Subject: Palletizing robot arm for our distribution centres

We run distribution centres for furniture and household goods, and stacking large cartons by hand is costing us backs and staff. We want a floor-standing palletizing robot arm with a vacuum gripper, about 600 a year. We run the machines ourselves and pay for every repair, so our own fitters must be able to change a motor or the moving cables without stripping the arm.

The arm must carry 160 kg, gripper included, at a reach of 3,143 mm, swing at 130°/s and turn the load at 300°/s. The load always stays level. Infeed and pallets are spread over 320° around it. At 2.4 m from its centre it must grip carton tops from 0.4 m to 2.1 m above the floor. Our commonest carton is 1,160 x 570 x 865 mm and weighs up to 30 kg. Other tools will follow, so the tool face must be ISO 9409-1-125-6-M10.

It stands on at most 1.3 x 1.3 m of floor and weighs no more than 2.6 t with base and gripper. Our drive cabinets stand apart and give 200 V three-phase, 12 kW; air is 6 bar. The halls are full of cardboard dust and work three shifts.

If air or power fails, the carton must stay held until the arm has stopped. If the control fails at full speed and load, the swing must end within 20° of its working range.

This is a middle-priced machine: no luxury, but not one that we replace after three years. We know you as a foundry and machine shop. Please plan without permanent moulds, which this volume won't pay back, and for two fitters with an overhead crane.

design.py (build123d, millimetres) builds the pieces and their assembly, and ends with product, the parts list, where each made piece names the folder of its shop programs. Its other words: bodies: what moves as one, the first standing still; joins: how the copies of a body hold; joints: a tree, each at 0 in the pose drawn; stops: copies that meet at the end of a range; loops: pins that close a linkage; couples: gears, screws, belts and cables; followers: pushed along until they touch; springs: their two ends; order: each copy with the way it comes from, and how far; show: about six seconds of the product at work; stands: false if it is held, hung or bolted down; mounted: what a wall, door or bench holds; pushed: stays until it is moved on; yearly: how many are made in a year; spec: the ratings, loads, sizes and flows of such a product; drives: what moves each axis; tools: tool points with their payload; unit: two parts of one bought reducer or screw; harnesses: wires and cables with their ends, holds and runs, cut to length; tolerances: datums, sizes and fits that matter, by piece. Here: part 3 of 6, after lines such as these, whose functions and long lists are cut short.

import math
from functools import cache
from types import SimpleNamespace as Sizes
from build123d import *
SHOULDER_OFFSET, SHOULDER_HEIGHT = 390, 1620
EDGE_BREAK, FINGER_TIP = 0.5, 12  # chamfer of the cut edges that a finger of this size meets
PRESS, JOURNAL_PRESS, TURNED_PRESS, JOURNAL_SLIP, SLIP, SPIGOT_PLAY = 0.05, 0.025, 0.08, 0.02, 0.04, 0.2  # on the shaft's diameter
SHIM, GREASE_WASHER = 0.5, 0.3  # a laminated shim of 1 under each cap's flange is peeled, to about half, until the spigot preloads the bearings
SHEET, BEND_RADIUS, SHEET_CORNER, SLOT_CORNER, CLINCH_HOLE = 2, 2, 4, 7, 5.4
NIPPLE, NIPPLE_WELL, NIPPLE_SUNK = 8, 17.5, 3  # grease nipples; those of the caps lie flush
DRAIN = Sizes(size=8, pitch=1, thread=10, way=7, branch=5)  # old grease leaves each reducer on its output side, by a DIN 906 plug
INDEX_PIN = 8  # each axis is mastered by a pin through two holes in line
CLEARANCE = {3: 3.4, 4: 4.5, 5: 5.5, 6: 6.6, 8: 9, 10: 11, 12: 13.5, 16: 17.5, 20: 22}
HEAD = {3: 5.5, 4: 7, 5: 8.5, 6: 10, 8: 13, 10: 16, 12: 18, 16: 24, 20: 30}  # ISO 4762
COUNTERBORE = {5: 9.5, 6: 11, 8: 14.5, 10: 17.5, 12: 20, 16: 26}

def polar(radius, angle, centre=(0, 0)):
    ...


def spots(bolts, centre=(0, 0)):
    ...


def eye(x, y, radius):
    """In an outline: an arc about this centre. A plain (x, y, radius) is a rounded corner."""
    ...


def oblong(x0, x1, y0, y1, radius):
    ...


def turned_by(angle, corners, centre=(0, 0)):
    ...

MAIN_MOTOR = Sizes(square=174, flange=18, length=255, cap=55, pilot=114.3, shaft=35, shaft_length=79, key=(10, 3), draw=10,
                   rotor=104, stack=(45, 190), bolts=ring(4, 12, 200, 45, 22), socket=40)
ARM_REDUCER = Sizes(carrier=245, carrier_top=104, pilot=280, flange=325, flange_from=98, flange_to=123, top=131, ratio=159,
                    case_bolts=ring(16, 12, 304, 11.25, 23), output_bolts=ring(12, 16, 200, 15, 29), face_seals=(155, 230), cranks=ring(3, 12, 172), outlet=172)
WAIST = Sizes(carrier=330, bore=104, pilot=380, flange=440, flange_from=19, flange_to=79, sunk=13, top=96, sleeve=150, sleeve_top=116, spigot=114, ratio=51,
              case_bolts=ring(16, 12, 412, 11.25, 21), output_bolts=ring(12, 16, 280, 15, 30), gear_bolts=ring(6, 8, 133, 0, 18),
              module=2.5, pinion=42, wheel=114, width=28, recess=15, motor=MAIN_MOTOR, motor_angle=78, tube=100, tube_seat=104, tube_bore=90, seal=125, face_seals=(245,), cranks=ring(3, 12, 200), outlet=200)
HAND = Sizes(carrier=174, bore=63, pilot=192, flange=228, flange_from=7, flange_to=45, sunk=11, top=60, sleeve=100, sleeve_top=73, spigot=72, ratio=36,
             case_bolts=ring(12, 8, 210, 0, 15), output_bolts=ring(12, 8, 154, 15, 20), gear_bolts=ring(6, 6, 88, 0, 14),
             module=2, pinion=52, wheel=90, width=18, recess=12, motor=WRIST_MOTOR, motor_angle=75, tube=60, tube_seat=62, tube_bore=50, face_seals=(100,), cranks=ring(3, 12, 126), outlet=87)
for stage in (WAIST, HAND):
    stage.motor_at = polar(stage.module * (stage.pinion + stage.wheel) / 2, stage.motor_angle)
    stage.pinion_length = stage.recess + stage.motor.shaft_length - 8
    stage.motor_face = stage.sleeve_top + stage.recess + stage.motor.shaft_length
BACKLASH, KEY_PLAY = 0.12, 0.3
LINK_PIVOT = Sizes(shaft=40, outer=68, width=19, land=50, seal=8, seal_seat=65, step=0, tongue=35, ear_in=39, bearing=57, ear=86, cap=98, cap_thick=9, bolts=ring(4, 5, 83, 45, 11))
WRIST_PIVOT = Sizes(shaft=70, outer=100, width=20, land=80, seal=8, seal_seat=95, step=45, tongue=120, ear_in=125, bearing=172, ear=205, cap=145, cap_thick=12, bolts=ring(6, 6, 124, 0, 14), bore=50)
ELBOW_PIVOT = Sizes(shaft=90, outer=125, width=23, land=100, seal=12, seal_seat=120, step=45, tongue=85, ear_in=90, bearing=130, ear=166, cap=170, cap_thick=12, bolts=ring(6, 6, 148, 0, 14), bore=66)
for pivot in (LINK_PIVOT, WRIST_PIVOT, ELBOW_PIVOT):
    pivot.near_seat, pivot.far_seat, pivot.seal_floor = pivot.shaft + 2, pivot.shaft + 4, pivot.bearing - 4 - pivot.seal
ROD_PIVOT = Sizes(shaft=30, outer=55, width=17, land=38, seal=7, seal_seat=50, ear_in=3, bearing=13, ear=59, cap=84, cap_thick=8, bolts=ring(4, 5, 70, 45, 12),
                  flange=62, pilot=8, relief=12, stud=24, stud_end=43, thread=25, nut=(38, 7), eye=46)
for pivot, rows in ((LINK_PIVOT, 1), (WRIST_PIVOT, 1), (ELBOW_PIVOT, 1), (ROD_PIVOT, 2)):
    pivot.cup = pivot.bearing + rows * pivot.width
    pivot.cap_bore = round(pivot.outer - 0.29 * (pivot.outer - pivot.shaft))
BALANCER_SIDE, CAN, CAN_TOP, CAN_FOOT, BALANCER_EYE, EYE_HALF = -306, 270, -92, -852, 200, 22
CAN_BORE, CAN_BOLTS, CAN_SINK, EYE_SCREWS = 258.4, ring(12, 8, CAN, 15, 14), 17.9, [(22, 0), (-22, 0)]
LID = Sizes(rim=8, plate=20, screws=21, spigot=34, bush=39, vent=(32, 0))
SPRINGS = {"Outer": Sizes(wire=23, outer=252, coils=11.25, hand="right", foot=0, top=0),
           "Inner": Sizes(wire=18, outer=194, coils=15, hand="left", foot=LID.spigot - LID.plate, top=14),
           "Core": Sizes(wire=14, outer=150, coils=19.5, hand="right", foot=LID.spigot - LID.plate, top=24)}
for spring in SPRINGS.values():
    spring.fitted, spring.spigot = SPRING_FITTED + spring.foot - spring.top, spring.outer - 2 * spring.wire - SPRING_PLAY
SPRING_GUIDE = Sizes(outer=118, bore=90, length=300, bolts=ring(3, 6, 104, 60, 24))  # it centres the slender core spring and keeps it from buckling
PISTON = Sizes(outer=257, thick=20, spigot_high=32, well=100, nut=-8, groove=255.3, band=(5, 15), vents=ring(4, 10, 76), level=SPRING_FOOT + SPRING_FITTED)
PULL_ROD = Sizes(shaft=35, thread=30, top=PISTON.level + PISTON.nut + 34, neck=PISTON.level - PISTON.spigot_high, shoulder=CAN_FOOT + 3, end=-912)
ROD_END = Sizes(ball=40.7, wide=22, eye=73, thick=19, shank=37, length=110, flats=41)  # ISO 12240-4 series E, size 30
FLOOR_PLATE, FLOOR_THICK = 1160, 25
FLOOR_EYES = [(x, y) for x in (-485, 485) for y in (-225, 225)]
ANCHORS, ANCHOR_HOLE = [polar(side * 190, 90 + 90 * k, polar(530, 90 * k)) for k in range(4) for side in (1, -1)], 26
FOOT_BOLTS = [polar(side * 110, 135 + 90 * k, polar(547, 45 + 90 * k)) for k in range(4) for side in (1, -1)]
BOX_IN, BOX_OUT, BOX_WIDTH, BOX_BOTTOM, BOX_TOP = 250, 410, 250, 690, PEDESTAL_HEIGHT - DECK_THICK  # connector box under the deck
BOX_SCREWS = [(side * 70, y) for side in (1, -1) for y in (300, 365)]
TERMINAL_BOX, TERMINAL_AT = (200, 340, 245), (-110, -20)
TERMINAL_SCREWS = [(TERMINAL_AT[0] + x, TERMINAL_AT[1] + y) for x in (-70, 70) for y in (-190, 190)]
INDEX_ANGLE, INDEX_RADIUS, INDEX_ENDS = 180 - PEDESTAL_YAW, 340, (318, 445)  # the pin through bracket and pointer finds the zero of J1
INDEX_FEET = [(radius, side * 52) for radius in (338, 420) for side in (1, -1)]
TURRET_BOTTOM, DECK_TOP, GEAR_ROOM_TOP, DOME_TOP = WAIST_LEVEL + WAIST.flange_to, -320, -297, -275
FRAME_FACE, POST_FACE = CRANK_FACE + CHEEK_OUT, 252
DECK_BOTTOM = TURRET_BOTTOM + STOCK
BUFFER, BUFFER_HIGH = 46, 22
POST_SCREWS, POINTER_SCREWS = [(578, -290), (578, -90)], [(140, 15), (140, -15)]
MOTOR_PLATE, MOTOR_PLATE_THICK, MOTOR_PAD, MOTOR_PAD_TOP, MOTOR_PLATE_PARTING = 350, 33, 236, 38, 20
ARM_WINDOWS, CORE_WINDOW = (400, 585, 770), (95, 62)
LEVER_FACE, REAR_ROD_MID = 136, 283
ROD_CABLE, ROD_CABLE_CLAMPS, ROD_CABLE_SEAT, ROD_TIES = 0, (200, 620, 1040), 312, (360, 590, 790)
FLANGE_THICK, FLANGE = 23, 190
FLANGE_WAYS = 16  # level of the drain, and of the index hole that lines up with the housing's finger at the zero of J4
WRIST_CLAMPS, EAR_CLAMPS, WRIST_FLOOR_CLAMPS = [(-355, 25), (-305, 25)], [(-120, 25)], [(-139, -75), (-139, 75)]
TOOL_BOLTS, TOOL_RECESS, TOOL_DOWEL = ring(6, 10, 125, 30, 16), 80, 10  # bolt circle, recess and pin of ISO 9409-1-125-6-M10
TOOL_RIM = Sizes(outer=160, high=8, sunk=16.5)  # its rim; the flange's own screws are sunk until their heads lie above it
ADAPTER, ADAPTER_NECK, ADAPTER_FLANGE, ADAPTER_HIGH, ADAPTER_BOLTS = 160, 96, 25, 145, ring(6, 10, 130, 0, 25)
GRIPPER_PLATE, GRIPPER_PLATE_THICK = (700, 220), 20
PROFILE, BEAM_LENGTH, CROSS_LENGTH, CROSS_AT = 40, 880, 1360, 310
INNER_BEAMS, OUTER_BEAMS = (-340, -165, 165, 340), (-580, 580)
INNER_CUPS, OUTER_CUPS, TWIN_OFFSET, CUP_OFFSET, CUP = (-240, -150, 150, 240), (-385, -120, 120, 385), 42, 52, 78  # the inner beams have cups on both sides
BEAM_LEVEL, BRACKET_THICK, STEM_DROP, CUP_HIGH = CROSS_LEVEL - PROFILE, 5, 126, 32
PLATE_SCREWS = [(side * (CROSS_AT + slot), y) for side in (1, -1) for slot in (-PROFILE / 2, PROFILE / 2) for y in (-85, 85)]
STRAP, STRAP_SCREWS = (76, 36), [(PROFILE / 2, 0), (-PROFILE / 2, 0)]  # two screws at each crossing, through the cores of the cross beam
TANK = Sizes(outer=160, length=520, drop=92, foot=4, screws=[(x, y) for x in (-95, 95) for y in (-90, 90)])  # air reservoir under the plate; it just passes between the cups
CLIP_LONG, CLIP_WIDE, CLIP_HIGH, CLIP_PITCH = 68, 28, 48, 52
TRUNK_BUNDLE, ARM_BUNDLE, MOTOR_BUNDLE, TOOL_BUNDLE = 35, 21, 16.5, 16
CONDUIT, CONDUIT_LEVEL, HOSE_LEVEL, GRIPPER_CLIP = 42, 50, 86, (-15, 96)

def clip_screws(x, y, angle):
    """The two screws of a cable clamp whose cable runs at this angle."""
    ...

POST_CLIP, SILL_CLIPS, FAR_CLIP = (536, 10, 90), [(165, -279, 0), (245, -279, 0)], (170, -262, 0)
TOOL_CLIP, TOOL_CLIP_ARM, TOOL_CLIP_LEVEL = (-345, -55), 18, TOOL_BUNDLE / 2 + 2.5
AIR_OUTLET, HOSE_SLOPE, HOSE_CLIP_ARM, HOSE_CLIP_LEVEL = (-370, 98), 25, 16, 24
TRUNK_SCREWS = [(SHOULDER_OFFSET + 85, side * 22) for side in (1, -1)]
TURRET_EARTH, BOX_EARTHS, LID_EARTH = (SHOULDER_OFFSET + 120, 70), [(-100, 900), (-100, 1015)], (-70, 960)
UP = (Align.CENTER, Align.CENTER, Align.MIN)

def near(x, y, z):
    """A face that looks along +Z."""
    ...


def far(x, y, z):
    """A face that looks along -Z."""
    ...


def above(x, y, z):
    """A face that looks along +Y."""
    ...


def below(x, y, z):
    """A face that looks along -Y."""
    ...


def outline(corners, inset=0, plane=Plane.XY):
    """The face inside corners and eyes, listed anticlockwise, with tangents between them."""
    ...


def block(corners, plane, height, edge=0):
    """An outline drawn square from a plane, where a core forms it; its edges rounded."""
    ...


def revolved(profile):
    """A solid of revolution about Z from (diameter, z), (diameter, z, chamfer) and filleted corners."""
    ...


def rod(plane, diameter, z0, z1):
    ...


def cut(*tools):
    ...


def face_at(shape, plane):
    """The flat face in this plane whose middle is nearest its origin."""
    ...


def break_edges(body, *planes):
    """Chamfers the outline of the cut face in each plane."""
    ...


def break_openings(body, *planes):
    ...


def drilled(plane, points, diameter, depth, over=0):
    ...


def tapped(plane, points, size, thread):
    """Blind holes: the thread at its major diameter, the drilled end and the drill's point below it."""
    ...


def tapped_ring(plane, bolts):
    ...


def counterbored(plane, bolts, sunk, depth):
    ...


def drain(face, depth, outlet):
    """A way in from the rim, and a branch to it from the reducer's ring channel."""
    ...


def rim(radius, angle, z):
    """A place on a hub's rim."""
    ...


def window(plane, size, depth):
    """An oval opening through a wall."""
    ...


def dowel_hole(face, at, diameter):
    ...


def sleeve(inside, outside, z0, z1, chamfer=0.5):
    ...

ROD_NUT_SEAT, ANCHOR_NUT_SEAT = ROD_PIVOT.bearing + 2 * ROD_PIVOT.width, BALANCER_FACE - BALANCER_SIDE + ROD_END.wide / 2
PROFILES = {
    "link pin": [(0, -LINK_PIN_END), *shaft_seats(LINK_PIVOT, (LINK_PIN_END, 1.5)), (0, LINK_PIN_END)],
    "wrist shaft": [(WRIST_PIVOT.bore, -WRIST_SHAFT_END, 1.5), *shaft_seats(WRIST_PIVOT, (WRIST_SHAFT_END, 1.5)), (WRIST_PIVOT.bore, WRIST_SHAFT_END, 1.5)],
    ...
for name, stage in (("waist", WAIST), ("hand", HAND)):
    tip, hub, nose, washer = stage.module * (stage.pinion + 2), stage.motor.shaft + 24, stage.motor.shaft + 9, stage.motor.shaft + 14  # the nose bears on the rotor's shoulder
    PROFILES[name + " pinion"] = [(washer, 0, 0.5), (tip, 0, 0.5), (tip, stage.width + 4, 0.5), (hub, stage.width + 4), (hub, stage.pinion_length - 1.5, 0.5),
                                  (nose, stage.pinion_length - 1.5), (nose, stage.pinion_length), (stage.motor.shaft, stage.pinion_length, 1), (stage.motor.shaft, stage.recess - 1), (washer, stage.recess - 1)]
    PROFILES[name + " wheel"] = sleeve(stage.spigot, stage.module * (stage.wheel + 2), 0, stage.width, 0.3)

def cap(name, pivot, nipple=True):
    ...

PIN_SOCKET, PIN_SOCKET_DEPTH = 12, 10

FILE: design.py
def make_rod_pin():
    end = Plane.XY.offset(ROD_NUT_SEAT + 9)
    with BuildPart() as pin:
        add(revolved(PROFILES["rod pin"]))
        cut(end.location * revolved([(0, -16.2), (PIN_SOCKET + 0.2, -14), (PIN_SOCKET + 0.2, 0), (0, 0)]))
        with BuildSketch(end):
            RegularPolygon(PIN_SOCKET / 2, 6, major_radius=False)
        extrude(amount=-PIN_SOCKET_DEPTH, mode=Mode.SUBTRACT)
    return pin.part


def make_link_spacer():
    return revolved(PROFILES["link spacer"])


def make_wrist_spacer():
    return revolved(PROFILES["wrist spacer"])


def make_elbow_spacer():
    return revolved(PROFILES["elbow spacer"])


def make_balancer_spacer():
    return revolved(PROFILES["balancer spacer"])


def can_screws(level):
    """The faces of a row of screws round the balancer."""
    return [Plane((x, y, level), (0, 0, 1), (x, y, 0)) for x, y in spots(CAN_BOLTS)]


CAN_ROWS, EYE_FLAT = (CAN_FOOT + LID.screws, CAN_TOP - LID.screws), Plane((CAN_TOP, 0, 0), (0, 1, 0), (-1, 0, 0))


def make_balancer_tube():
    hole = revolved([(0, -10), (CLEARANCE[8], -10), (CLEARANCE[8], (CLEARANCE[8] - CAN_SINK) / 2), (CAN_SINK + 2, 1), (0, 1)])
    with BuildPart() as tube:
        with BuildSketch(Plane.XY.offset(CAN_FOOT + LID.rim)):
            Circle(CAN / 2)
            Circle(CAN_BORE / 2, mode=Mode.SUBTRACT)
        extrude(amount=CAN_TOP - CAN_FOOT - 2 * LID.rim)
        cut(*(face.location * hole for level in CAN_ROWS for face in can_screws(level)))
    return tube.part


HEAD_HOLES, FOOT_HOLES = [(EYE_SCREWS, CLEARANCE[12])], [([LID.vent], 6), (spots(SPRING_GUIDE.bolts), CLEARANCE[SPRING_GUIDE.bolts.size])]


def balancer_lid(name, drillings):
    with BuildPart() as lid:
        add(revolved(PROFILES[name]))
        for points, diameter in drillings:
            drilled(far(0, 0, 0), points, diameter, LID.plate)
        for face in can_screws(LID.screws):
            tapped(face.offset((CAN_BORE - SPIGOT_PLAY - CAN) / 2), [(0, 0)], CAN_BOLTS.size, CAN_BOLTS.thread)
    return lid.part


def make_balancer_head():
    return balancer_lid("balancer head", HEAD_HOLES)


def make_balancer_foot():
    return balancer_lid("balancer foot", FOOT_HOLES)


def make_balancer_eye():
    with BuildPart() as lug:
        add(revolved(PROFILES["balancer eye"]))
        split(bisect_by=EYE_FLAT, keep=Keep.BOTTOM)
        tapped_ring(near(0, 0, EYE_HALF), ELBOW_PIVOT.bolts)
        tapped(EYE_FLAT, EYE_SCREWS, 12, 20)
    return lug.part


def make_balancer_piston():
    with BuildPart() as piston:
        add(revolved(PROFILES["balancer piston"]))
        cut(revolved([(PISTON.groove, PISTON.band[0]), (CAN, PISTON.band[0]), (CAN, PISTON.band[1]), (PISTON.groove, PISTON.band[1])]))
        drilled(near(0, 0, PISTON.thick), spots(PISTON.vents), PISTON.vents.size, PISTON.thick + PISTON.spigot_high)
    return piston.part


def balancer_spring(sizes):
    with BuildPart() as spring:
        with BuildSketch():
            Circle(sizes.outer / 2)
            Circle(sizes.outer / 2 - sizes.wire, mode=Mode.SUBTRACT)
        extrude(amount=sizes.fitted)
    return spring.part


def make_outer_spring():
    return balancer_spring(SPRINGS["Outer"])


def make_inner_spring():
    return balancer_spring(SPRINGS["Inner"])


def make_core_spring():
    return balancer_spring(SPRINGS["Core"])


def make_spring_guide():
    with BuildPart() as guide:
        add(revolved(PROFILES["spring guide"]))
        tapped_ring(far(0, 0, 0), SPRING_GUIDE.bolts)
    return guide.part


def make_pull_rod():
    return revolved(PROFILES["pull rod"])


def make_rod_cap():
    return cap("rod cap", ROD_PIVOT)


def make_link_cap():
    return cap("link cap", LINK_PIVOT)


def make_wrist_cap():
    return cap("wrist cap", WRIST_PIVOT)


def make_elbow_seal_ring():
    return cap("elbow seal ring", ELBOW_PIVOT, nipple=False)


def make_waist_tube():
    return revolved(PROFILES["waist tube"])


def make_hand_tube():
    return revolved(PROFILES["hand tube"])


FLANGE_DRAIN, FLANGE_INDEX = (rim(FLANGE / 2, 180, FLANGE_WAYS), 54, near(-HAND.outlet / 2, 0, FLANGE_THICK)), rim(FLANGE / 2, 0, FLANGE_WAYS)


def make_tool_flange():
    with BuildPart() as flange:  # bolt circle, recess and pin of ISO 9409-1-125-6-M10
        add(revolved(PROFILES["tool flange"]))
        counterbored(far(0, 0, 0), HAND.output_bolts, TOOL_RIM.sunk, FLANGE_THICK)
        drilled(far(0, 0, 0), spots(TOOL_BOLTS), TOOL_BOLTS.size, FLANGE_THICK)
        drilled(far(0, 0, 0), [(TOOL_BOLTS.circle / 2, 0)], TOOL_DOWEL, FLANGE_THICK)
        drain(*FLANGE_DRAIN)
        dowel_hole(FLANGE_INDEX, (0, 0), INDEX_PIN)
    return flange.part


def make_tool_adapter():
    with BuildPart() as adapter:
        add(revolved(PROFILES["tool adapter"]))
        cut(revolved([(ADAPTER_NECK, ADAPTER_FLANGE - ADAPTER_HIGH), (ADAPTER, ADAPTER_FLANGE - ADAPTER_HIGH), (ADAPTER, -ADAPTER_FLANGE), (ADAPTER_NECK, -ADAPTER_FLANGE)]))
        drilled(Plane.XY, spots(TOOL_BOLTS), CLEARANCE[10], ADAPTER_FLANGE)
        drilled(Plane.XY, [(TOOL_BOLTS.circle / 2, 0)], TOOL_DOWEL + 0.1, ADAPTER_FLANGE)
        drilled(far(0, 0, -ADAPTER_HIGH), spots(TOOL_BOLTS), COUNTERBORE[10], ADAPTER_FLANGE)  # the driver's way
        drilled(far(0, 0, -ADAPTER_HIGH), spots(ADAPTER_BOLTS), ADAPTER_BOLTS.size, ADAPTER_FLANGE)
    return adapter.part


# The blanks are heat-treated to 300 HB and the teeth finish-hobbed last, so no quench warps them. Their flanks bear 360 MPa at rated torque and 570 at peak, of 760 allowed.
def gear_face(module, teeth):
    """Involute teeth of 20 degrees, the first one on +X."""
    pitch = module * teeth / 2
    base, radii = pitch * math.cos(math.radians(20)), (pitch - 1.25 * module, pitch - 0.3 * module, pitch + module)

    def involute(radius):
        return math.tan(math.acos(base / radius)) - math.acos(base / radius)

    halves = [math.degrees((math.pi * module / 2 - BACKLASH) / (2 * pitch) + involute(pitch) - involute(radius)) for radius in radii]
    flanks = [[polar(radius, 360 * k / teeth + side * half) for radius, half in zip(radii, halves)][::-side] for k in range(teeth) for side in (-1, 1)]
    return Face(Wire([edge for flank, after in zip(flanks, flanks[1:] + flanks[:1]) for edge in (Edge.make_three_point_arc(*flank), Edge.make_line(flank[2], after[0]))]))


def keyway(motor, z0, z1, play=0):
    return Solid.make_box(motor.shaft / 2 + motor.key[1] + play, motor.key[0], z1 - z0, Plane((0, -motor.key[0] / 2, z0)))


def pinion(name, stage):
    with BuildPart() as gear:
        add(revolved(PROFILES[name]))
        extrude(Face(Wire.make_circle(100), [gear_face(stage.module, stage.pinion).outer_wire()]), stage.width + 5, mode=Mode.SUBTRACT)
        cut(keyway(stage.motor, 0, stage.pinion_length, KEY_PLAY))  # DIN 6885
    return gear.part


def centre_gear(stage):
    with BuildPart() as gear:
        extrude(gear_face(stage.module, stage.wheel), stage.width)
        cut(revolved([(0, 0), (stage.spigot + 0.6, 0), (stage.spigot, 0.3), (stage.spigot, stage.width - 0.3), (stage.spigot + 0.6, stage.width), (0, stage.width)]))
        counterbored(near(0, 0, stage.width), stage.gear_bolts, stage.gear_bolts.size + 1, stage.width)
    return gear.part


def make_waist_pinion():
    return pinion("waist pinion", WAIST)


def make_hand_pinion():
    return pinion("hand pinion", HAND)


def make_waist_wheel():
    return centre_gear(WAIST)


def make_hand_wheel():
    return centre_gear(HAND)


# ================================================================ sheet: a middle line in XY, drawn along Z; holes are (x, y, z, diameter)
def fold(line, z0, z1, holes, slots=()):
    """Slots run along Z, as (x, y, z, width, length)."""
    return Sizes(line=line, z0=z0, z1=z1, holes=holes, slots=slots)


MID = SHEET / 2
TRUNK_LEVEL, TRUNK_ENTRY, TRUNK_HOLE = DOME_TOP + 22, (0, 290), 50
# Sockets in the box's floor, as (x, y, thread): power of J1 to J4, encoder signals, tool signals
BOX_SOCKETS, AIR_INLET = [*((x, 368, 40) for x in (-75, 0, 75)), (98, 305, 25), (-58, 305, 25), (-101, 305, 16)], (92, 1010)
BOARD, BOARD_LEVEL, BOARD_HOLES = (140, 70), 880, [(x, y) for x in (-64, 0, 64) for y in (-29, 29)]
# The cells are changed from outside, with the box shut and the controller on.
BATTERY_AT, BATTERY_SCREWS, BATTERY_BUSH, BATTERY_HOLE = (30, 790), (-73, 73), 45, 12
LID_SCREWS = [(x, z) for x in (-95, 95) for z in (BOX_BOTTOM + 15, BOX_TOP - 15)]
BOX_MIDDLE, BOX_HIGH, GASKET, LID_SEAT, LID_HALF = (BOX_TOP + BOX_BOTTOM) / 2, BOX_TOP - BOX_BOTTOM, 3, BOX_OUT + 2, BOX_WIDTH / 2 + 6
WRIST_SOCKET, WRIST_WALL, WRIST_FLANGE = (38, 72), 97, -287
INDEX_HIGH, POINTER_LEVEL, POINTER_KNEE = 75, -408, 72
CHANNEL = CLIP_LONG / 2 + 4
FOLDS = {
    # rear rod and turret sill: (Y, Z), along X
    "rod cover": fold([(-CHANNEL, ROD_CABLE_SEAT + 2), (-CHANNEL, ROD_CABLE_SEAT + CLIP_HIGH + MID), (CHANNEL, ROD_CABLE_SEAT + CLIP_HIGH + MID), (CHANNEL, ROD_CABLE_SEAT + 2)],
                      ROD_CABLE_CLAMPS[0] - 15, ROD_CABLE_CLAMPS[-1] + 15, [(y, ROD_CABLE_SEAT + CLIP_HIGH + MID, x, 7) for at in ROD_CABLE_CLAMPS for x, y in clip_screws(at, ROD_CABLE, 0)],
                      [(14, ROD_CABLE_SEAT + CLIP_HIGH + MID, x, 16, length) for x, length in ((288, 115), (935, 140))]),
    "sill cover": fold([(SILL_CLIPS[0][1] - CHANNEL, FRAME_FACE + 16), (SILL_CLIPS[0][1] - CHANNEL, FRAME_FACE + CLIP_HIGH + MID), (SILL_CLIPS[0][1] + CHANNEL, FRAME_FACE + CLIP_HIGH + MID)],
                       148, 445, [(y, FRAME_FACE + CLIP_HIGH + MID, x, 7) for clip in SILL_CLIPS for x, y in clip_screws(*clip)]),
    # turret post: (Z, X), along Y
    "post cover": fold([(FRAME_FACE + MID, 590), (FRAME_FACE + MID, 564), (234, 564), (234, 450)], DECK_TOP + 3, -52, [(FRAME_FACE + MID, x, y, 7) for x, y in POST_SCREWS]),
    # turret floor: (X, Y), along Z
    "harness bracket": fold([(SHOULDER_OFFSET + 100, DOME_TOP + MID), (SHOULDER_OFFSET + CLIP_HIGH / 2 + MID, DOME_TOP + MID), (SHOULDER_OFFSET + CLIP_HIGH / 2 + MID, TRUNK_LEVEL + 14)], -38, 38,
                            [*((x, DOME_TOP + MID, z, 7) for x, z in TRUNK_SCREWS), *((SHOULDER_OFFSET + CLIP_HIGH / 2 + MID, TRUNK_LEVEL, side * CLIP_PITCH / 2, 7) for side in (1, -1))]),

    "waist pointer": fold([(160, DECK_BOTTOM - MID), (POINTER_KNEE, DECK_BOTTOM - MID), (POINTER_KNEE, POINTER_LEVEL), (36, POINTER_LEVEL)], -28, 28,
                          [*((x, DECK_BOTTOM - MID, z, 7) for x, z in POINTER_SCREWS), (SHOULDER_OFFSET - INDEX_RADIUS, POINTER_LEVEL, 0, INDEX_PIN)]),
    # wrist: (Z, X), along Y
    "wrist bracket": fold([(WRIST_WALL - MID, -392), (WRIST_WALL - MID, WRIST_FLANGE), (50, WRIST_FLANGE)], 5, 180,
                          [*((WRIST_WALL - MID, *p, 9) for p in WRIST_CLAMPS), (WRIST_WALL - MID, *AIR_OUTLET, 6.6), (WRIST_SOCKET[1], WRIST_FLANGE, WRIST_SOCKET[0], 16.5)]),
    # pedestal: (y, z), along x
    "index bracket": fold([(-64, MID), (-38, MID), (-38, INDEX_HIGH), (38, INDEX_HIGH), (38, MID), (64, MID)], *INDEX_ENDS,
                          [*((across, MID, radius, 7) for radius, across in INDEX_FEET), (0, INDEX_HIGH, INDEX_RADIUS, INDEX_PIN)]),
    "connector box": fold([(BOX_OUT - MID, BOX_BOTTOM + 26), (BOX_OUT - MID, BOX_BOTTOM + MID), (BOX_IN + MID, BOX_BOTTOM + MID), (BOX_IN + MID, BOX_TOP - MID), (BOX_OUT - MID, BOX_TOP - MID), (BOX_OUT - MID, BOX_TOP - 26)],
                          -BOX_WIDTH / 2, BOX_WIDTH / 2,
                          [*((y, BOX_TOP - MID, x, 7) for x, y in BOX_SCREWS), *((y, BOX_BOTTOM + MID, x, thread + 0.5) for x, y, thread in BOX_SOCKETS), (TRUNK_ENTRY[1], BOX_BOTTOM + MID, TRUNK_ENTRY[0], TRUNK_HOLE),
                           *((BOX_IN + MID, z, x, 6.6) for x, z in BOX_EARTHS), (BOX_IN + MID, AIR_INLET[1], AIR_INLET[0], 16.5), *((BOX_IN + MID, BOARD_LEVEL + y, x, 4.2) for x, y in BOARD_HOLES),
                           *((BOX_IN + MID, BATTERY_AT[1], BATTERY_AT[0] + x, CLINCH_HOLE) for x in BATTERY_SCREWS), (BOX_IN + MID, BATTERY_AT[1], BATTERY_AT[0] + BATTERY_BUSH, BATTERY_HOLE),
                           *((BOX_OUT - MID, z, x, CLINCH_HOLE) for x, z in LID_SCREWS)]),
    # pedestal: (x, y), along z
    "connector box lid": fold([(-LID_HALF, LID_SEAT - 14), (-LID_HALF, LID_SEAT + MID), (LID_HALF, LID_SEAT + MID), (LID_HALF, LID_SEAT - 14)], BOX_BOTTOM, BOX_TOP - 2,
                              [*((x, LID_SEAT + MID, z, 5.5) for x, z in LID_SCREWS), (LID_EARTH[0], LID_SEAT + MID, LID_EARTH[1], 6.6)]),
}


def leg_of(line, x, y):
    """The number of the leg that a hole lies in."""
    return min(range(len(line) - 1), key=lambda k: math.dist(line[k], (x, y)) + math.dist((x, y), line[k + 1]) - math.dist(line[k], line[k + 1]))


def on_leg(line, x, y, z):
    k = leg_of(line, x, y)
    along = Vector(line[k + 1]) - Vector(line[k])
    return Plane((x, y, z), (0, 0, 1), (along.Y, -along.X, 0))


def folded(name):
    shape = FOLDS[name]
    with BuildPart() as sheet:
        with BuildSketch(Plane.XY.offset(shape.z0)):
            with BuildLine():
                FilletPolyline(*shape.line, radius=BEND_RADIUS + MID)
            trace(line_width=SHEET)
        extrude(amount=shape.z1 - shape.z0, dir=(0, 0, 1))
        fillet([sheet.edges().sort_by_distance((*end, z))[0] for end in (shape.line[0], shape.line[-1]) for z in (shape.z0, shape.z1)], SHEET_CORNER)
        for x, y, z, diameter in shape.holes:
            cut(rod(on_leg(shape.line, x, y, z), diameter, -SHEET, SHEET))
        for x, y, z, width, length in shape.slots:
            with BuildSketch(on_leg(shape.line, x, y, z)):
                RectangleRounded(length, width, SLOT_CORNER)
            extrude(amount=SHEET, both=True, mode=Mode.SUBTRACT)
    return sheet.part


def cover_edges(name):
    """The cut edges of a cover with one leg or two, each with the metal on its right: those of the legs, and those of the roof on its inner and its outer face."""
    line, ends = FOLDS[name].line, (FOLDS[name].z0, FOLDS[name].z1)
    (left, foot), (_, roof), (right, _) = line[:3]
    legs = [x for x, y in line if y == foot]
    inner = [[(x, roof - MID, z) for x in (right - 10 * (right in legs), left + 10)[::side]] for z, side in zip(ends, (1, -1))]
    outer = [[(x, roof + MID, z) for x in (left, right)[::side]] for z, side in zip(ends, (1, -1))]
    if right not in legs:
        inner.append([(right, roof - MID, z) for z in ends[::-1]])
        outer.append([(right, roof + MID, z) for z in ends])
    return Sizes(corner=(left - MID, foot, ends[0]), faces=[below(0, roof - MID, 0), above(0, roof + MID, 0)], inner=inner, outer=outer,
                 legs=[[(x + side * MID, foot, z) for z in ends[::-side]] for x in legs for side in (-1, 1)])


def chamfered_cover(name):
    """A cover that is too long to tumble."""
    edges = cover_edges(name)
    with BuildPart() as cover:
        add(folded(name))
        if FOLDS[name].slots:
            break_openings(cover, *edges.faces)
        for start, end in (*edges.legs, *edges.inner, *edges.outer):
            with BuildSketch(Plane(start, (0, 1, 0), Vector(end) - Vector(start))):
                RegularPolygon(EDGE_BREAK, 4)
            extrude(amount=math.dist(start, end), mode=Mode.SUBTRACT)
    return cover.part


def make_rod_cover():
    return chamfered_cover("rod cover")


def make_sill_cover():
    return chamfered_cover("sill cover")


def make_post_cover():
    return folded("post cover")


def make_harness_bracket():
    return folded("harness bracket")


def make_wrist_bracket():
    return folded("wrist bracket")


def make_waist_pointer():
    return folded("waist pointer")


def make_index_bracket():
    return folded("index bracket")


def make_connector_box():
    return folded("connector box")


def make_connector_box_lid():
    return chamfered_cover("connector box lid")


# Flat pieces: the outline as (x, y, length, width, corner), cut holes as (x, y, diameter), and windows like the outline
FLATS = {
    "box side": (((BOX_IN + BOX_OUT) / 2, BOX_MIDDLE, BOX_OUT - BOX_IN, BOX_HIGH, BEND_RADIUS + SHEET), [], []),
    "box gasket": ((0, BOX_MIDDLE, BOX_WIDTH + 6, BOX_HIGH - 8, 3), [(*p, 5.5) for p in LID_SCREWS], [(0, BOX_MIDDLE, BOX_WIDTH - 16, BOX_HIGH - 52, 3)]),
    "beam strap": ((0, 0, *STRAP, 5), [(*p, CLEARANCE[8]) for p in STRAP_SCREWS], []),
    "floor plate": ((0, 0, FLOOR_PLATE, FLOOR_PLATE, 30), [(*p, ANCHOR_HOLE) for p in ANCHORS], []),
    "gripper plate": ((0, 0, *GRIPPER_PLATE, 12), [(0, 0, TOOL_RECESS), (-175, 0, 100), (175, 0, 100)], []),
    "cup bracket": ((CUP_OFFSET / 2, 0, CUP_OFFSET + 36, 36, 8), [(0, 0, CLEARANCE[8]), (CUP_OFFSET, 0, 16.5)], []),
    "twin bracket": ((0, 0, 2 * TWIN_OFFSET + 36, 36, 8), [(0, 0, CLEARANCE[8]), *((side * TWIN_OFFSET, 0, 16.5) for side in (1, -1))], []),
}


def flat(name, thickness, *drillings, broken=()):
    """broken: the faces whose laser-cut edges are chamfered."""
    edge, holes, windows = FLATS[name]
    with BuildPart() as plate:
        with BuildSketch():
            for (x, y, *size), mode in [(edge, Mode.ADD), *((opening, Mode.SUBTRACT) for opening in windows)]:
                with Locations((x, y)):
                    RectangleRounded(*size, mode=mode)
            for x, y, diameter in holes:
                with Locations((x, y)):
                    Circle(diameter / 2, mode=Mode.SUBTRACT)
        extrude(amount=thickness)
        for plane in broken:
            chamfer(face_at(plate.part, plane).edges(), EDGE_BREAK)
        for points, diameter in drillings:
            drilled(near(0, 0, thickness), points, diameter, thickness)
    return plate.part


def make_box_side():
    return flat("box side", SHEET)


def make_box_gasket():
    return flat("box gasket", GASKET)  # the lid squeezes it by a third


def make_beam_strap():
    return flat("beam strap", BRACKET_THICK)


def make_floor_plate():
    return flat("floor plate", FLOOR_THICK, (FOOT_BOLTS + FLOOR_EYES, 20), (TERMINAL_SCREWS, 8), broken=[near(0, 0, FLOOR_THICK)])


def make_gripper_plate():
    return flat("gripper plate", GRIPPER_PLATE_THICK, (spots(ADAPTER_BOLTS), CLEARANCE[10]), (PLATE_SCREWS, CLEARANCE[8]), (clip_screws(*GRIPPER_CLIP, 90), 6), (TANK.screws, 8),
                broken=[near(0, 0, GRIPPER_PLATE_THICK), far(0, 0, 0)])


def make_cup_bracket():
    return flat("cup bracket", BRACKET_THICK)


def make_twin_bracket():
    return flat("twin bracket", BRACKET_THICK)


def make_encoder_board():
    with BuildPart() as board:
        with BuildSketch():
            Rectangle(*BOARD)
            with Locations(*BOARD_HOLES):
                Circle(1.6, mode=Mode.SUBTRACT)
        extrude(amount=1.6)
    return board.part


# ================================================================ T-slot profiles, 40 series with 8 slots
SLOT_LIP = 4.3
SLOT = [(4.1, 0), (4.1, SLOT_LIP), (10, SLOT_LIP), (10, 7), (4.7, 12.3)]  # half of a slot: across, deep
CROSSINGS = [*INNER_BEAMS, *(beam + side * PROFILE / 2 for beam in OUTER_BEAMS for side in (1, -1))]
CROSS_HOLES = [(along, across) for along in CROSSINGS for across, _ in STRAP_SCREWS]


def profile_section(cells):
    """Outline and holes of a profile one or two cells wide."""
    half, groove = PROFILE / 2, [(-x, deep) for x, deep in SLOT] + SLOT[::-1]
    centres, points = [PROFILE * (k - (cells - 1) / 2) for k in range(cells)], []
    for k in range(4):
        slots, reach, out = (centres, half * cells, half) if k % 2 == 0 else ([0], half, half * cells)
        side = [(3 - reach, -out), *((at + x, deep - out) for at in slots for x, deep in groove), (reach - 3, -out), (reach - 0.9, 0.9 - out)]
        points += [(round(x, 3), round(y, 3)) for x, y in turned_by(90 * k, side)]
    holes = [[polar(3.4, 30 * k, (at, 0)) for k in range(12)] for at in centres]
    if cells == 2:
        quarter = [(12, 4), (7, 9.5), (7, 16.5)]
        holes.append([(sx * x, sy * y) for sx, sy in ((1, 1), (-1, 1), (-1, -1), (1, -1)) for x, y in quarter[::sx * sy]])
    return points, holes


def beam(cells, length, holes=()):
    points, voids = profile_section(cells)
    with BuildPart() as profile:
        with BuildSketch(Plane.YZ):
            Polygon(*points, align=None)
            for void in voids:
                Polygon(*void, align=None, mode=Mode.SUBTRACT)
        extrude(amount=length / 2, both=True)
        if holes:
            drilled(near(0, 0, PROFILE / 2), holes, CLEARANCE[8], PROFILE)
    return profile.part


def make_inner_beam():
    return beam(1, BEAM_LENGTH)


def make_outer_beam():
    return beam(2, BEAM_LENGTH)


CROSS_ENDS = [rim(CROSS_LENGTH / 2, angle, 0) for angle in (0, 180)]


def make_cross_beam():
    """Its ends have no caps."""
    with BuildPart() as profile:
        add(beam(2, CROSS_LENGTH, CROSS_HOLES))
        break_edges(profile, *CROSS_ENDS)
        break_openings(profile, *CROSS_ENDS)
    return profile.part


# ================================================================ bought pieces
def prism(across, sides, z0, z1, rotation=0):
    with BuildPart() as body:
        with BuildSketch(Plane.XY.offset(z0)):
            RegularPolygon(across / 2, sides, major_radius=False, rotation=rotation)
        extrude(amount=z1 - z0)
    return body.part


def make_screw(size, length):
    with BuildPart() as screw:
        add(revolved([(0, -length), (size, -length, 0.5), (size, 0), (HEAD[size], 0), (HEAD[size], size, size / 10), (0, size)]))
        cut(prism({3: 2.5, 4: 3, 5: 4, 6: 5, 8: 6, 10: 8, 12: 10, 16: 14, 20: 17}[size], 6, 0.45 * size, size))
    return screw.part


def make_countersunk_screw():
    with BuildPart() as screw:  # ISO 10642 M8x16
        add(revolved([(0, -16), (8, -16, 0.8), (8, (8 - CAN_SINK) / 2), (CAN_SINK, 0), (0, 0)]))
        cut(prism(5, 6, -3.5, 0))
    return screw.part


def make_clinch_nut():
    return revolved([(4, -0.9), (CLINCH_HOLE, -0.9), (CLINCH_HOLE, 0), (7.9, 0), (7.9, 2), (4, 2)])


def make_nut(size, across, high):
    with BuildPart() as nut:
        add(prism(across, 6, 0, high))
        cut(rod(Plane.XY, size, 0, high))
    return nut.part


def make_locknut(thread, outside, high):
    with BuildPart() as nut:
        add(revolved([(thread, 0), (outside, 0, 1), (outside, high, 1), (thread, high)]))
        with PolarLocations(outside / 2, 4):
            Box(4, outside / 9, high, align=UP, mode=Mode.SUBTRACT)
    return nut.part


def make_ring(inside, outside, high):
    return revolved(sleeve(inside, outside, 0, high, 0.2))


def make_shim(pivot):
    with BuildPart() as shim:
        with BuildSketch():
            Circle(pivot.cap / 2)
            Circle(pivot.outer / 2 + SPIGOT_PLAY, mode=Mode.SUBTRACT)
        extrude(amount=SHIM)
        drilled(near(0, 0, SHIM), spots(pivot.bolts), CLEARANCE[pivot.bolts.size], SHIM)
    return shim.part


def make_grease_washer(held, step, lip):
    """A sheet ring that is clamped to one ring of a bearing, and runs close to the other."""
    return revolved([(held, 0), (step, 0), (lip, 0.1), (lip, 0.1 + GREASE_WASHER), (step, GREASE_WASHER), (held, GREASE_WASHER)])


def make_rod_end():
    shank = Plane.YZ.offset(ROD_END.length)
    with BuildPart() as housing:
        add(revolved(sleeve(ROD_PIVOT.shaft, ROD_END.eye, -ROD_END.thick / 2, ROD_END.thick / 2, 1)))
        add(shank.location * revolved([(0, -82), (ROD_END.thick - 1, -82), (ROD_END.shank, -66), (ROD_END.shank, 0), (0, 0)]))
        add(shank.location * prism(ROD_END.flats, 6, -20, 0))
        Sphere(ROD_END.ball / 2 + 0.03, mode=Mode.SUBTRACT)
        cut(rod(shank, PULL_ROD.thread, -52, 0))
    return housing.part


def make_rod_end_ball():
    with BuildPart() as ball:
        Sphere(ROD_END.ball / 2)
        add(revolved(sleeve(ROD_PIVOT.shaft, ROD_END.eye, -ROD_END.wide / 2, ROD_END.wide / 2, 1)), mode=Mode.INTERSECT)
    return ball.part


def make_seal(inside, outside, high):
    """A radial lip seal, open toward +Z."""
    span = outside - inside
    return revolved([(inside + 0.2 * span, 0), (outside, 0, 0.4), (outside, high), (outside - 0.25 * span, high), (outside - 0.25 * span, 0.3 * high), (inside + 0.4 * span, 0.3 * high),
                     (inside + 0.3 * span, 0.9 * high), (inside, 0.9 * high), (inside, 0.65 * high)])


def make_sealing_cap(seat):
    return revolved([(seat - 4, 0), (seat + 0.2, 0, 0.5), (seat + 0.2, 7, 0.5), (0, 7), (0, 5), (seat - 4, 5)])


def make_o_ring(inside, cord):
    with BuildPart() as seal:
        Torus((inside + cord) / 2, cord / 2)
    return seal.part


def raceway(pivot, share):
    return (pivot.outer - (0.08 + 0.3 * share) * (pivot.outer - pivot.shaft), share * pivot.width)


def make_bearing_cone(pivot):
    """Inner ring of a taper roller bearing; its back stands on z = 0."""
    span, (wide, low), (slim, high) = pivot.outer - pivot.shaft, raceway(pivot, 0.18), raceway(pivot, 0.9)
    return revolved([(pivot.shaft, 0, 0.8), (pivot.shaft + 0.5 * span, 0), (pivot.shaft + 0.5 * span, low), (wide - 0.04, low), (slim - 0.04, high), (pivot.shaft + 0.33 * span, high),
                     (pivot.shaft + 0.33 * span, pivot.width), (pivot.shaft, pivot.width, 0.8)])


def make_bearing_cup(pivot):
    return revolved([raceway(pivot, 0.22), (pivot.outer, 0.22 * pivot.width, 0.4), (pivot.outer, pivot.width, 0.6), raceway(pivot, 1)])


def make_ball_ring(bearing, outer):
    """A ring of a sealed ball bearing."""
    play, span, step = 0.04 if outer else 0, bearing.outer - bearing.shaft, bearing.width / 12
    land, crown = bearing.shaft + 0.66 * span + play, bearing.shaft + 0.82 * span + play
    track = [(land, 0), (land, 3 * step - play), (crown, 5 * step - play), (crown, 7 * step + play), (land, 9 * step + play), (land, bearing.width)]
    if outer:
        return revolved([(bearing.outer, 0, 1), (bearing.outer, bearing.width, 1), *track[::-1]])
    return revolved([(bearing.shaft, 0, 1), *track, (bearing.shaft, bearing.width, 1)])


def main_bearing(reducer, play):
    """The outline along which a reducer's carrier runs in its case, on two angular-contact bearings."""
    slim, wide = reducer.carrier - SLIP + play, reducer.carrier + 6 + play
    return [(slim, 24 - play), (wide, 27 - play), (wide, 0.75 * reducer.top - 3 + play), (slim, 0.75 * reducer.top + play)]


def make_reducer_case(reducer):
    pilot, groove, hollow = reducer.pilot - SLIP, reducer.flange_to + 2.2, hasattr(reducer, "bore")
    low = reducer.flange_from if hollow else 9
    foot = [] if hollow else [(pilot, low, 1), (pilot, reducer.flange_from)]
    with BuildPart() as case:
        add(revolved([(reducer.carrier + 0.06, low), *foot, (reducer.flange, reducer.flange_from, 1), (reducer.flange, reducer.flange_to, 1), (pilot, reducer.flange_to),
                      (pilot, groove), (reducer.pilot - 5, groove), (reducer.pilot - 5, groove + 4), (pilot, groove + 4), (pilot, reducer.top, 0.5), (reducer.carrier + 0.06, reducer.top),
                      *main_bearing(reducer, 0.1)[::-1]]))
        underside = far(0, 0, reducer.flange_from)
        drilled(underside, spots(reducer.case_bolts), CLEARANCE[reducer.case_bolts.size], reducer.flange_to - reducer.flange_from)
        if hollow:
            drilled(underside, spots(reducer.case_bolts), HEAD[reducer.case_bolts.size] + 1, reducer.sunk)
    return case.part


def face_grooves(reducer):
    """For O-rings of 3 cord, which the joint squeezes by 23%."""
    cut(*(revolved([(inside - 1, 0), (inside + 7, 0), (inside + 7, 2.3), (inside - 1, 2.3)]) for inside in reducer.face_seals))


def crank_bores(reducer, top):
    """They lead the grease through the discs to a ring channel in the output face."""
    inside, outside, room = reducer.outlet - DRAIN.way, reducer.outlet + DRAIN.way, reducer.cranks.circle + 8
    drilled(near(0, 0, top), spots(reducer.cranks), reducer.cranks.size, top - 5)
    cut(revolved([(inside, 0), (outside, 0), (outside, 4), (room, 4), (room, 11), (inside, 11)]))


def make_arm_carrier():
    reducer, top = ARM_REDUCER, ARM_REDUCER.carrier_top
    with BuildPart() as carrier:
        add(revolved([(0, 0), (reducer.carrier - SLIP, 0, 1), *main_bearing(reducer, 0), (reducer.carrier - SLIP, top), (58.1, top), (58.1, 69.8), (36.1, 69.8), (36.1, 38), (0, 38)]))
        drilled(near(0, 0, top), spots(reducer.output_bolts), CLEARANCE[16], top)
        face_grooves(reducer)
        crank_bores(reducer, top)
    return carrier.part


ARM_MOTOR_FACE, DRAW_BOLT_SEAT = ARM_REDUCER.flange_to + MOTOR_PAD_TOP, 57


def make_input_gear():
    top, floor = ARM_MOTOR_FACE - 8, ARM_MOTOR_FACE - MAIN_MOTOR.shaft_length - 1
    with BuildPart() as gear:
        add(revolved([(0, 40), (36, 40, 1), (36, 70), (58, 70, 1), (58, top - 1.5, 0.5), (44, top - 1.5), (44, top), (MAIN_MOTOR.shaft, top, 1), (MAIN_MOTOR.shaft, floor), (0, floor)]))
        cut(keyway(MAIN_MOTOR, floor, top, KEY_PLAY), rod(Plane.XY, CLEARANCE[MAIN_MOTOR.draw], 0, top), rod(Plane.XY, COUNTERBORE[MAIN_MOTOR.draw], 0, DRAW_BOLT_SEAT))
    return gear.part


def make_hollow_carrier(stage):
    top = stage.top - 2
    with BuildPart() as carrier:
        add(revolved([(stage.bore, 0), (stage.carrier - SLIP, 0, 1), *main_bearing(stage, 0), (stage.carrier - SLIP, top), (stage.sleeve + 0.1, top), (stage.sleeve + 0.1, top - 9.9),
                      (stage.sleeve + 12.1, top - 9.9), (stage.sleeve + 12.1, top - 24.1), (stage.bore, top - 24.1)]))
        tapped_ring(far(0, 0, 0), stage.output_bolts)
        face_grooves(stage)
        crank_bores(stage, top)
    return carrier.part


def make_input_sleeve(stage):
    top = stage.top - 2
    with BuildPart() as gear:
        add(revolved([(stage.bore, top - 24), (stage.sleeve + 12, top - 24), (stage.sleeve + 12, top - 10), (stage.sleeve, top - 10), (stage.sleeve, stage.sleeve_top), (stage.spigot - SLIP, stage.sleeve_top),
                      (stage.spigot - SLIP, stage.sleeve_top + 8, 0.8), (stage.bore, stage.sleeve_top + 8)]))
        tapped_ring(near(0, 0, stage.sleeve_top), stage.gear_bolts)
    return gear.part


# A servo motor stands on its flange at z = 0, its shaft down, its sockets toward -Y.
def motor_bearings(motor):
    """Bore, outside, width, and the levels of a motor's two ball bearings."""
    return motor.shaft + 6, 2 * motor.shaft + 8, round(0.45 * motor.shaft), (2, motor.stack[1] + 14)


def motor_sockets(motor):
    """The mouths of the power and the encoder socket."""
    return (0, -motor.square / 2 - 26, motor.length - 30), (0, -motor.square / 2 - 10, motor.length + 16)


def make_motor_housing(motor):
    _, seat, wide, (front, rear) = motor_bearings(motor)
    room, socket = motor.square - 12, Plane(motor_sockets(motor)[0], (1, 0, 0), (0, -1, 0))
    with BuildPart() as housing:
        with BuildSketch():
            RectangleRounded(motor.square, motor.square, 12)
        extrude(amount=motor.flange)
        add(prism(motor.square - 2, 8, motor.flange, motor.length, 22.5))
        add([prism(motor.square, 8, z0, z1, 22.5) for z0, z1 in ((motor.flange, motor.stack[0]), (motor.stack[1], motor.length))])
        add(revolved([(0, -8), (motor.pilot - SLIP, -8, 0.5), (motor.pilot - SLIP, -6), (motor.pilot - 3.3, -6), (motor.pilot - 3.3, -3.2), (motor.pilot - SLIP, -3.2), (motor.pilot - SLIP, 0), (0, 0)]))
        add([block(oblong(-25, 25, -24, 24, 4), socket.offset(-30), 17), rod(socket, motor.socket, -14, 0)])
        cut(revolved([(0, -8), (motor.shaft + 10, -8), (motor.shaft + 10, front), (seat, front), (seat, front + wide), (room, front + wide), (room, rear), (seat, rear), (seat, rear + wide),
                      (room, rear + wide), (room, motor.length), (0, motor.length)]), socket.offset(-12).location * make_ring(motor.socket - 8, motor.socket - 4, 13))
        drilled(near(0, 0, motor.flange), spots(motor.bolts), CLEARANCE[motor.bolts.size], motor.flange)
    return housing.part


def make_motor_stator(motor):
    (low, high), inside, outside = motor.stack, motor.rotor + 2, motor.square - 12
    return revolved([(inside, low), (inside + 6, low), (inside + 6, low - 11, 3), (outside - 14, low - 11, 3), (outside - 14, low), (outside, low),
                     (outside, high), (outside - 14, high), (outside - 14, high + 11, 3), (inside + 6, high + 11, 3), (inside + 6, high), (inside, high)])


def make_motor_rotor(motor):
    journal, _, wide, (front, rear) = motor_bearings(motor)
    (low, high), end, shaft = motor.stack, -motor.shaft_length, motor.shaft - 0.02
    with BuildPart() as rotor:
        add(revolved([(0, end), (shaft, end, 1), (shaft, -8), (journal - SLIP, -8), (journal - SLIP, front + wide + 0.05), (journal + 8, front + wide + 0.05), (journal + 8, low), (motor.rotor, low),
                      (motor.rotor, high), (journal + 8, high), (journal + 8, rear - 0.05), (journal - SLIP, rear - 0.05), (journal - SLIP, motor.length - 2), (14, motor.length - 2), (14, motor.length + 18), (0, motor.length + 18)]))
        add(keyway(motor, end + 4, -14))
        tapped(far(0, 0, end), [(0, 0)], motor.draw, 26)
    return rotor.part


def make_motor_bearing(motor):
    return make_ring(*motor_bearings(motor)[:3])


def make_motor_brake(motor):
    journal, _, wide, (_, rear) = motor_bearings(motor)
    return revolved(sleeve(journal + 1, motor.square - 24, rear + wide, motor.length, 1))


def make_encoder(motor):
    return revolved([(15, motor.length), (72, motor.length), (72, motor.length + 24, 2), (0, motor.length + 24), (0, motor.length + 20), (15, motor.length + 20)])


def make_encoder_cap(motor):
    crown, socket = motor.length + motor.cap - 10, Plane(motor_sockets(motor)[1], (1, 0, 0), (0, -1, 0))
    with BuildPart() as cover:
        add(prism(motor.square - 4, 8, motor.length, crown, 22.5))
        fillet(cover.edges().filter_by(Axis.Z), 12)
        fillet(cover.edges().group_by(Axis.Z)[-1], 7)
        add([revolved([(0, crown), (0.56 * motor.square, crown), (0.53 * motor.square, crown + 10, 2), (0, crown + 10)]), rod(socket, 12, -14, 0)])
        cut(prism(motor.square - 14, 8, motor.length, crown - 5, 22.5), rod(socket, 9, -9, 0))
    return cover.part


def make_buffer():
    return revolved([(0, -16), (10, -16, 0.8), (10, 0), (BUFFER, 0), (BUFFER - 2, BUFFER_HIGH, 4), (0, BUFFER_HIGH)])


def make_grease_nipple():
    with BuildPart() as nipple:  # DIN 71412 A
        add(revolved([(0, -8), (8, -8, 0.6), (8, 0), (5, 8), (6.5, 10), (6.5, 11), (4, 13), (0, 13)]))
        add(prism(11, 6, 0, 4))
    return nipple.part


def make_flush_nipple():
    with BuildPart() as nipple:  # DIN 3405 A
        add([revolved([(0, -5), (NIPPLE, -5, 0.6), (NIPPLE, 0), (0, 0)]), prism(10, 6, 0, NIPPLE_SUNK)])
        cut(revolved([(0, 1), (2, 1), (7, NIPPLE_SUNK), (0, NIPPLE_SUNK)]))
    return nipple.part


def make_grease_plug():
    with BuildPart() as stopper:
        add(revolved([(0, -8), (8, -8, 0.6), (8, 0), (12, 0), (12, 3, 0.5), (0, 3)]))
        cut(prism(4, 6, -2, 3))
    return stopper.part


def make_drain_plug():
    with BuildPart() as stopper:
        add(revolved([(0, -8), (DRAIN.size, -8, 0.6), (DRAIN.size, 0, 0.4), (0, 0)]))
        cut(prism(4, 6, -4, 0))
    return stopper.part


def make_lifting_eye():
    with BuildPart() as lifting_eye:
        add(revolved([(0, -22), (20, -22, 1.5), (20, 0), (40, 0), (40, 8), (24, 14), (0, 14)]))
        with Locations((0, 0, 36)):
            Torus(28, 8, rotation=(0, 90, 0))
    return lifting_eye.part


EARTH_COLLAR = 5


def make_earth_stud():
    with BuildPart() as stud:
        add(revolved([(0, -10), (6, -10, 0.5), (6, EARTH_COLLAR + 10, 0.5), (0, EARTH_COLLAR + 10)]))
        add(prism(13, 6, 0, EARTH_COLLAR))
    return stud.part


def make_cable_clamp(bundle):
    with BuildPart() as clamp:
        Box(CLIP_WIDE, CLIP_LONG, CLIP_HIGH, align=UP)
        fillet(clamp.edges().filter_by(Axis.Z), 4)
        cut(rod(Plane((0, 0, CLIP_HIGH / 2), z_dir=(1, 0, 0)), bundle, -CLIP_WIDE, CLIP_WIDE))
        drilled(near(0, 0, CLIP_HIGH), clip_screws(0, 0, 0), CLEARANCE[6], CLIP_HIGH)
    return clamp.part


def make_tool_clip():
    with BuildPart() as clip:
        with BuildSketch(Plane.YZ):
            with Locations((TOOL_CLIP_ARM, TOOL_CLIP_LEVEL)):
                Circle(TOOL_CLIP_LEVEL - 0.2)
            with Locations((TOOL_CLIP_ARM / 2 - 4, 0)):
                Rectangle(TOOL_CLIP_ARM + 8, SHEET, align=UP[1:])
            with Locations((TOOL_CLIP_ARM, TOOL_CLIP_LEVEL)):
                Circle(TOOL_BUNDLE / 2, mode=Mode.SUBTRACT)
        extrude(amount=7.5, both=True)
        drilled(near(0, 0, SHEET), [(0, 0)], CLEARANCE[6], SHEET)
    return clip.part


def make_hose_clip():
    with BuildPart() as clip:
        with BuildSketch(Plane.YZ):
            Polygon((-8, 0), (HOSE_CLIP_ARM + 9, 0), (HOSE_CLIP_ARM + 9, HOSE_CLIP_LEVEL), (HOSE_CLIP_ARM - 9, HOSE_CLIP_LEVEL), (HOSE_CLIP_ARM - 9, 9), (-8, 9), align=None)
            with Locations((HOSE_CLIP_ARM, HOSE_CLIP_LEVEL)):
                Circle(9)
                Circle(5, mode=Mode.SUBTRACT)
        extrude(amount=8, both=True)
        drilled(near(0, 0, 9), [(0, 0)], CLEARANCE[6], 9)
    return clip.part


def make_rod_tie():
    """It lies round the rear rod and its cover."""
    back, edge, roof = REAR_ROD_MID - 11, ROD_CABLE_SEAT + 3, ROD_CABLE_SEAT + CLIP_HIGH - BEND_RADIUS
    half = [eye(17.8, back, 7), eye(CHANNEL - 0.7, edge, 2), eye(CHANNEL - BEND_RADIUS - MID, roof, BEND_RADIUS + SHEET)]
    loop = half + [eye(-x, y, radius) for x, y, radius, _ in reversed(half)]
    with BuildPart() as tie:
        extrude(outline(loop, -1.5), 4.5, both=True)
        with Locations((0, back - 10.5, 0)):
            Box(13, 7, 13)
        extrude(outline(loop), 7, both=True, mode=Mode.SUBTRACT)
    return tie.part


def make_window_plug():
    with BuildPart() as stopper:
        for grown, height in ((10, 2.5), (0.4, -9)):
            with BuildSketch():
                SlotOverall(CORE_WINDOW[0] + grown, CORE_WINDOW[1] + grown)
            extrude(amount=height)
        fillet(stopper.edges().group_by(Axis.Z)[-1], 2)
        cut(window(near(0, 0, -6), [size - 6 for size in CORE_WINDOW], 6))
    return stopper.part


def make_shaft_bush(inside):
    """It lines the mouth of the elbow shaft."""
    return revolved([(inside, -20, 1), (ELBOW_PIVOT.bore + 0.3, -20, 1), (ELBOW_PIVOT.bore + 0.3, 0), (74, 0), (74, 4, 1), (inside, 4, 3)])


def make_conduit_holder():
    with BuildPart() as holder:
        with BuildSketch(Plane.YZ):
            Rectangle(CLIP_WIDE, CONDUIT_LEVEL, align=UP[1:])
            for level, diameter in ((CONDUIT_LEVEL, CONDUIT), (HOSE_LEVEL, 10)):
                with Locations((0, level)):
                    Circle(diameter / 2 + 7)
                    Circle(diameter / 2, mode=Mode.SUBTRACT)
        extrude(amount=CLIP_WIDE / 2, both=True)
        Box(CLIP_LONG, CLIP_WIDE, 9, align=UP)
        drilled(near(0, 0, 9), clip_screws(0, 0, 90), CLEARANCE[6], 9)
    return holder.part


def make_grommet(bundle, hole, wall):
    return revolved([(bundle, -4), (hole + 6, -4, 1), (hole + 6, 0), (hole, 0), (hole, wall), (hole + 6, wall), (hole + 6, wall + 6, 1), (bundle, wall + 6)])


def make_bulkhead(thread, barrel, passage=0):
    """A panel connector: its flange stands on the panel at z = 0, its thread points down."""
    with BuildPart() as socket:
        add(revolved([(0, -16), (thread, -16, 0.5), (thread, 0), (barrel, 5), (barrel, 20), (0, 20)]))
        add(prism(thread + 5, 6, 0, 5))
        cut(rod(Plane.XY, passage, -16, 20) if passage else Pos(0, 0, 8) * make_ring(barrel - 7, barrel - 3, 13))
    return socket.part


def make_feed_through():
    """M12 connectors on both sides of a panel."""
    with BuildPart() as socket:
        add([make_bulkhead(16, 12), rod(Plane.XY, 12, -28, -16)])
        cut(Pos(0, 0, -29) * make_ring(5, 9, 12))
    return socket.part


def make_air_outlet():
    with BuildPart() as elbow:
        Box(22, 22, 36, align=UP)
        add([rod(Plane.XY, 6, -10, 0), rod(Plane.XY, 17, 36, 50), rod(Plane((0, 0, 22), z_dir=(-1, 0, 0)), 17, 0, 28)])
        cut(rod(Plane.XY, 8, 18, 50), rod(Plane((0, 0, 22), z_dir=(-1, 0, 0)), 7, 0, 28))
    return elbow.part


def make_battery_box():
    with BuildPart() as box:
        Box(126, 62, 32, align=UP)
        fillet(box.edges().filter_by(Axis.Z), 4)
        Box(160, 20, 3, align=UP)
        add(rod(far(BATTERY_BUSH, 0, 0), BATTERY_HOLE - 1, 0, 6))
        drilled(near(0, 0, 3), [(x, 0) for x in BATTERY_SCREWS], CLEARANCE[4], 3)
    return box.part


TERMINAL_PORTS = [Plane((-126, 15, 52), z_dir=(0, 0, 1)), Plane((-10, -110, TERMINAL_BOX[2] + 22), z_dir=(0, 1, 0))]


def make_terminal_box():
    deep, wide, high = TERMINAL_BOX
    with BuildPart() as box:
        Box(deep, wide, high, align=UP)
        fillet(box.edges().filter_by(Axis.X), 6)
        Box(deep - 30, wide + 66, 4, align=UP)
        with Locations((-deep / 2 - 4, 0, high / 2 + 2)):
            Box(8, wide - 16, high - 20)
        with Locations((-deep / 2 - 7, 95, high / 2 + 2)):
            Box(4, 100, high - 60, mode=Mode.SUBTRACT)
        with Locations((-deep / 2 - 22, 15, 30), (-10, -135, high + 16)):
            Box(36, 32, 32)
        add([rod(port, 17, -12, 0) for port in TERMINAL_PORTS])
        add([rod(Plane((-deep / 2, -70, z), z_dir=(-1, 0, 0)), 26, 0, 16) for z in (80, 175)])  # the door's locks
        drilled(near(-TERMINAL_AT[0], -TERMINAL_AT[1], 4), TERMINAL_SCREWS, CLEARANCE[8], 4)
    return box.part


def make_slot_nut():
    with BuildPart() as nut:
        with BuildSketch(Plane.YZ):
            Polygon((-8.5, 0), (-8.5, -3), (-4.6, -7), (4.6, -7), (8.5, -3), (8.5, 0), (3.95, 0), (3.95, 3), (-3.95, 3), (-3.95, 0), align=None)
        extrude(amount=11, both=True)
        cut(rod(Plane.XY, 8, -7, 3))
    return nut.part


def make_end_cap(cells):
    with BuildPart() as cover:
        with BuildSketch():
            RectangleRounded(PROFILE * cells, PROFILE, 3)
        extrude(amount=4)
        add([prism(6.58, 12, -8, 0).moved(Pos(PROFILE * (k - (cells - 1) / 2), 0)) for k in range(cells)])
    return cover.part


STEM_PORT = (24, 0, 13 - STEM_DROP)


def make_spring_stem():
    """A spring plunger with its spring inside; its collar lies under the bracket at z = 0."""
    with BuildPart() as stem:
        add(revolved([(10, -STEM_DROP), (22, -STEM_DROP, 1), (22, 24 - STEM_DROP, 1), (12, 24 - STEM_DROP), (12, -40), (16, -40), (16, 30), (10, 30), (10, 36), (14, 36), (14, 42, 1), (0, 42), (0, 17 - STEM_DROP), (10, 17 - STEM_DROP)]))
        add([prism(24, 6, -8, 0), rod(Plane(STEM_PORT, z_dir=(1, 0, 0)), 13, -16, 0)])
        cut(rod(Plane(STEM_PORT, z_dir=(1, 0, 0)), 6, -24, 0))
    return stem.part


def make_suction_cup():
    return revolved([(CUP, -CUP_HIGH), (CUP, 2 - CUP_HIGH), (56, -21), (70, -15), (70, -12), (36, -4), (22, 0), (10, 0), (10, 9), (6, 9), (6, -7), (34, -8), (62, -13.5), (49, -21), (CUP - 5, -CUP_HIGH)])


EJECTOR_INLET, EJECTOR_SOCKET = (-56, -8, -28), (-56, 9, -28)
OUTER_PORTS, INNER_PORTS = [(x, 0, -PROFILE - 6) for x in (-38, -20, 20, 38)], [(x, y, -PROFILE - 6) for y in (9, -9) for x in (-20, -38, 38, 20)]
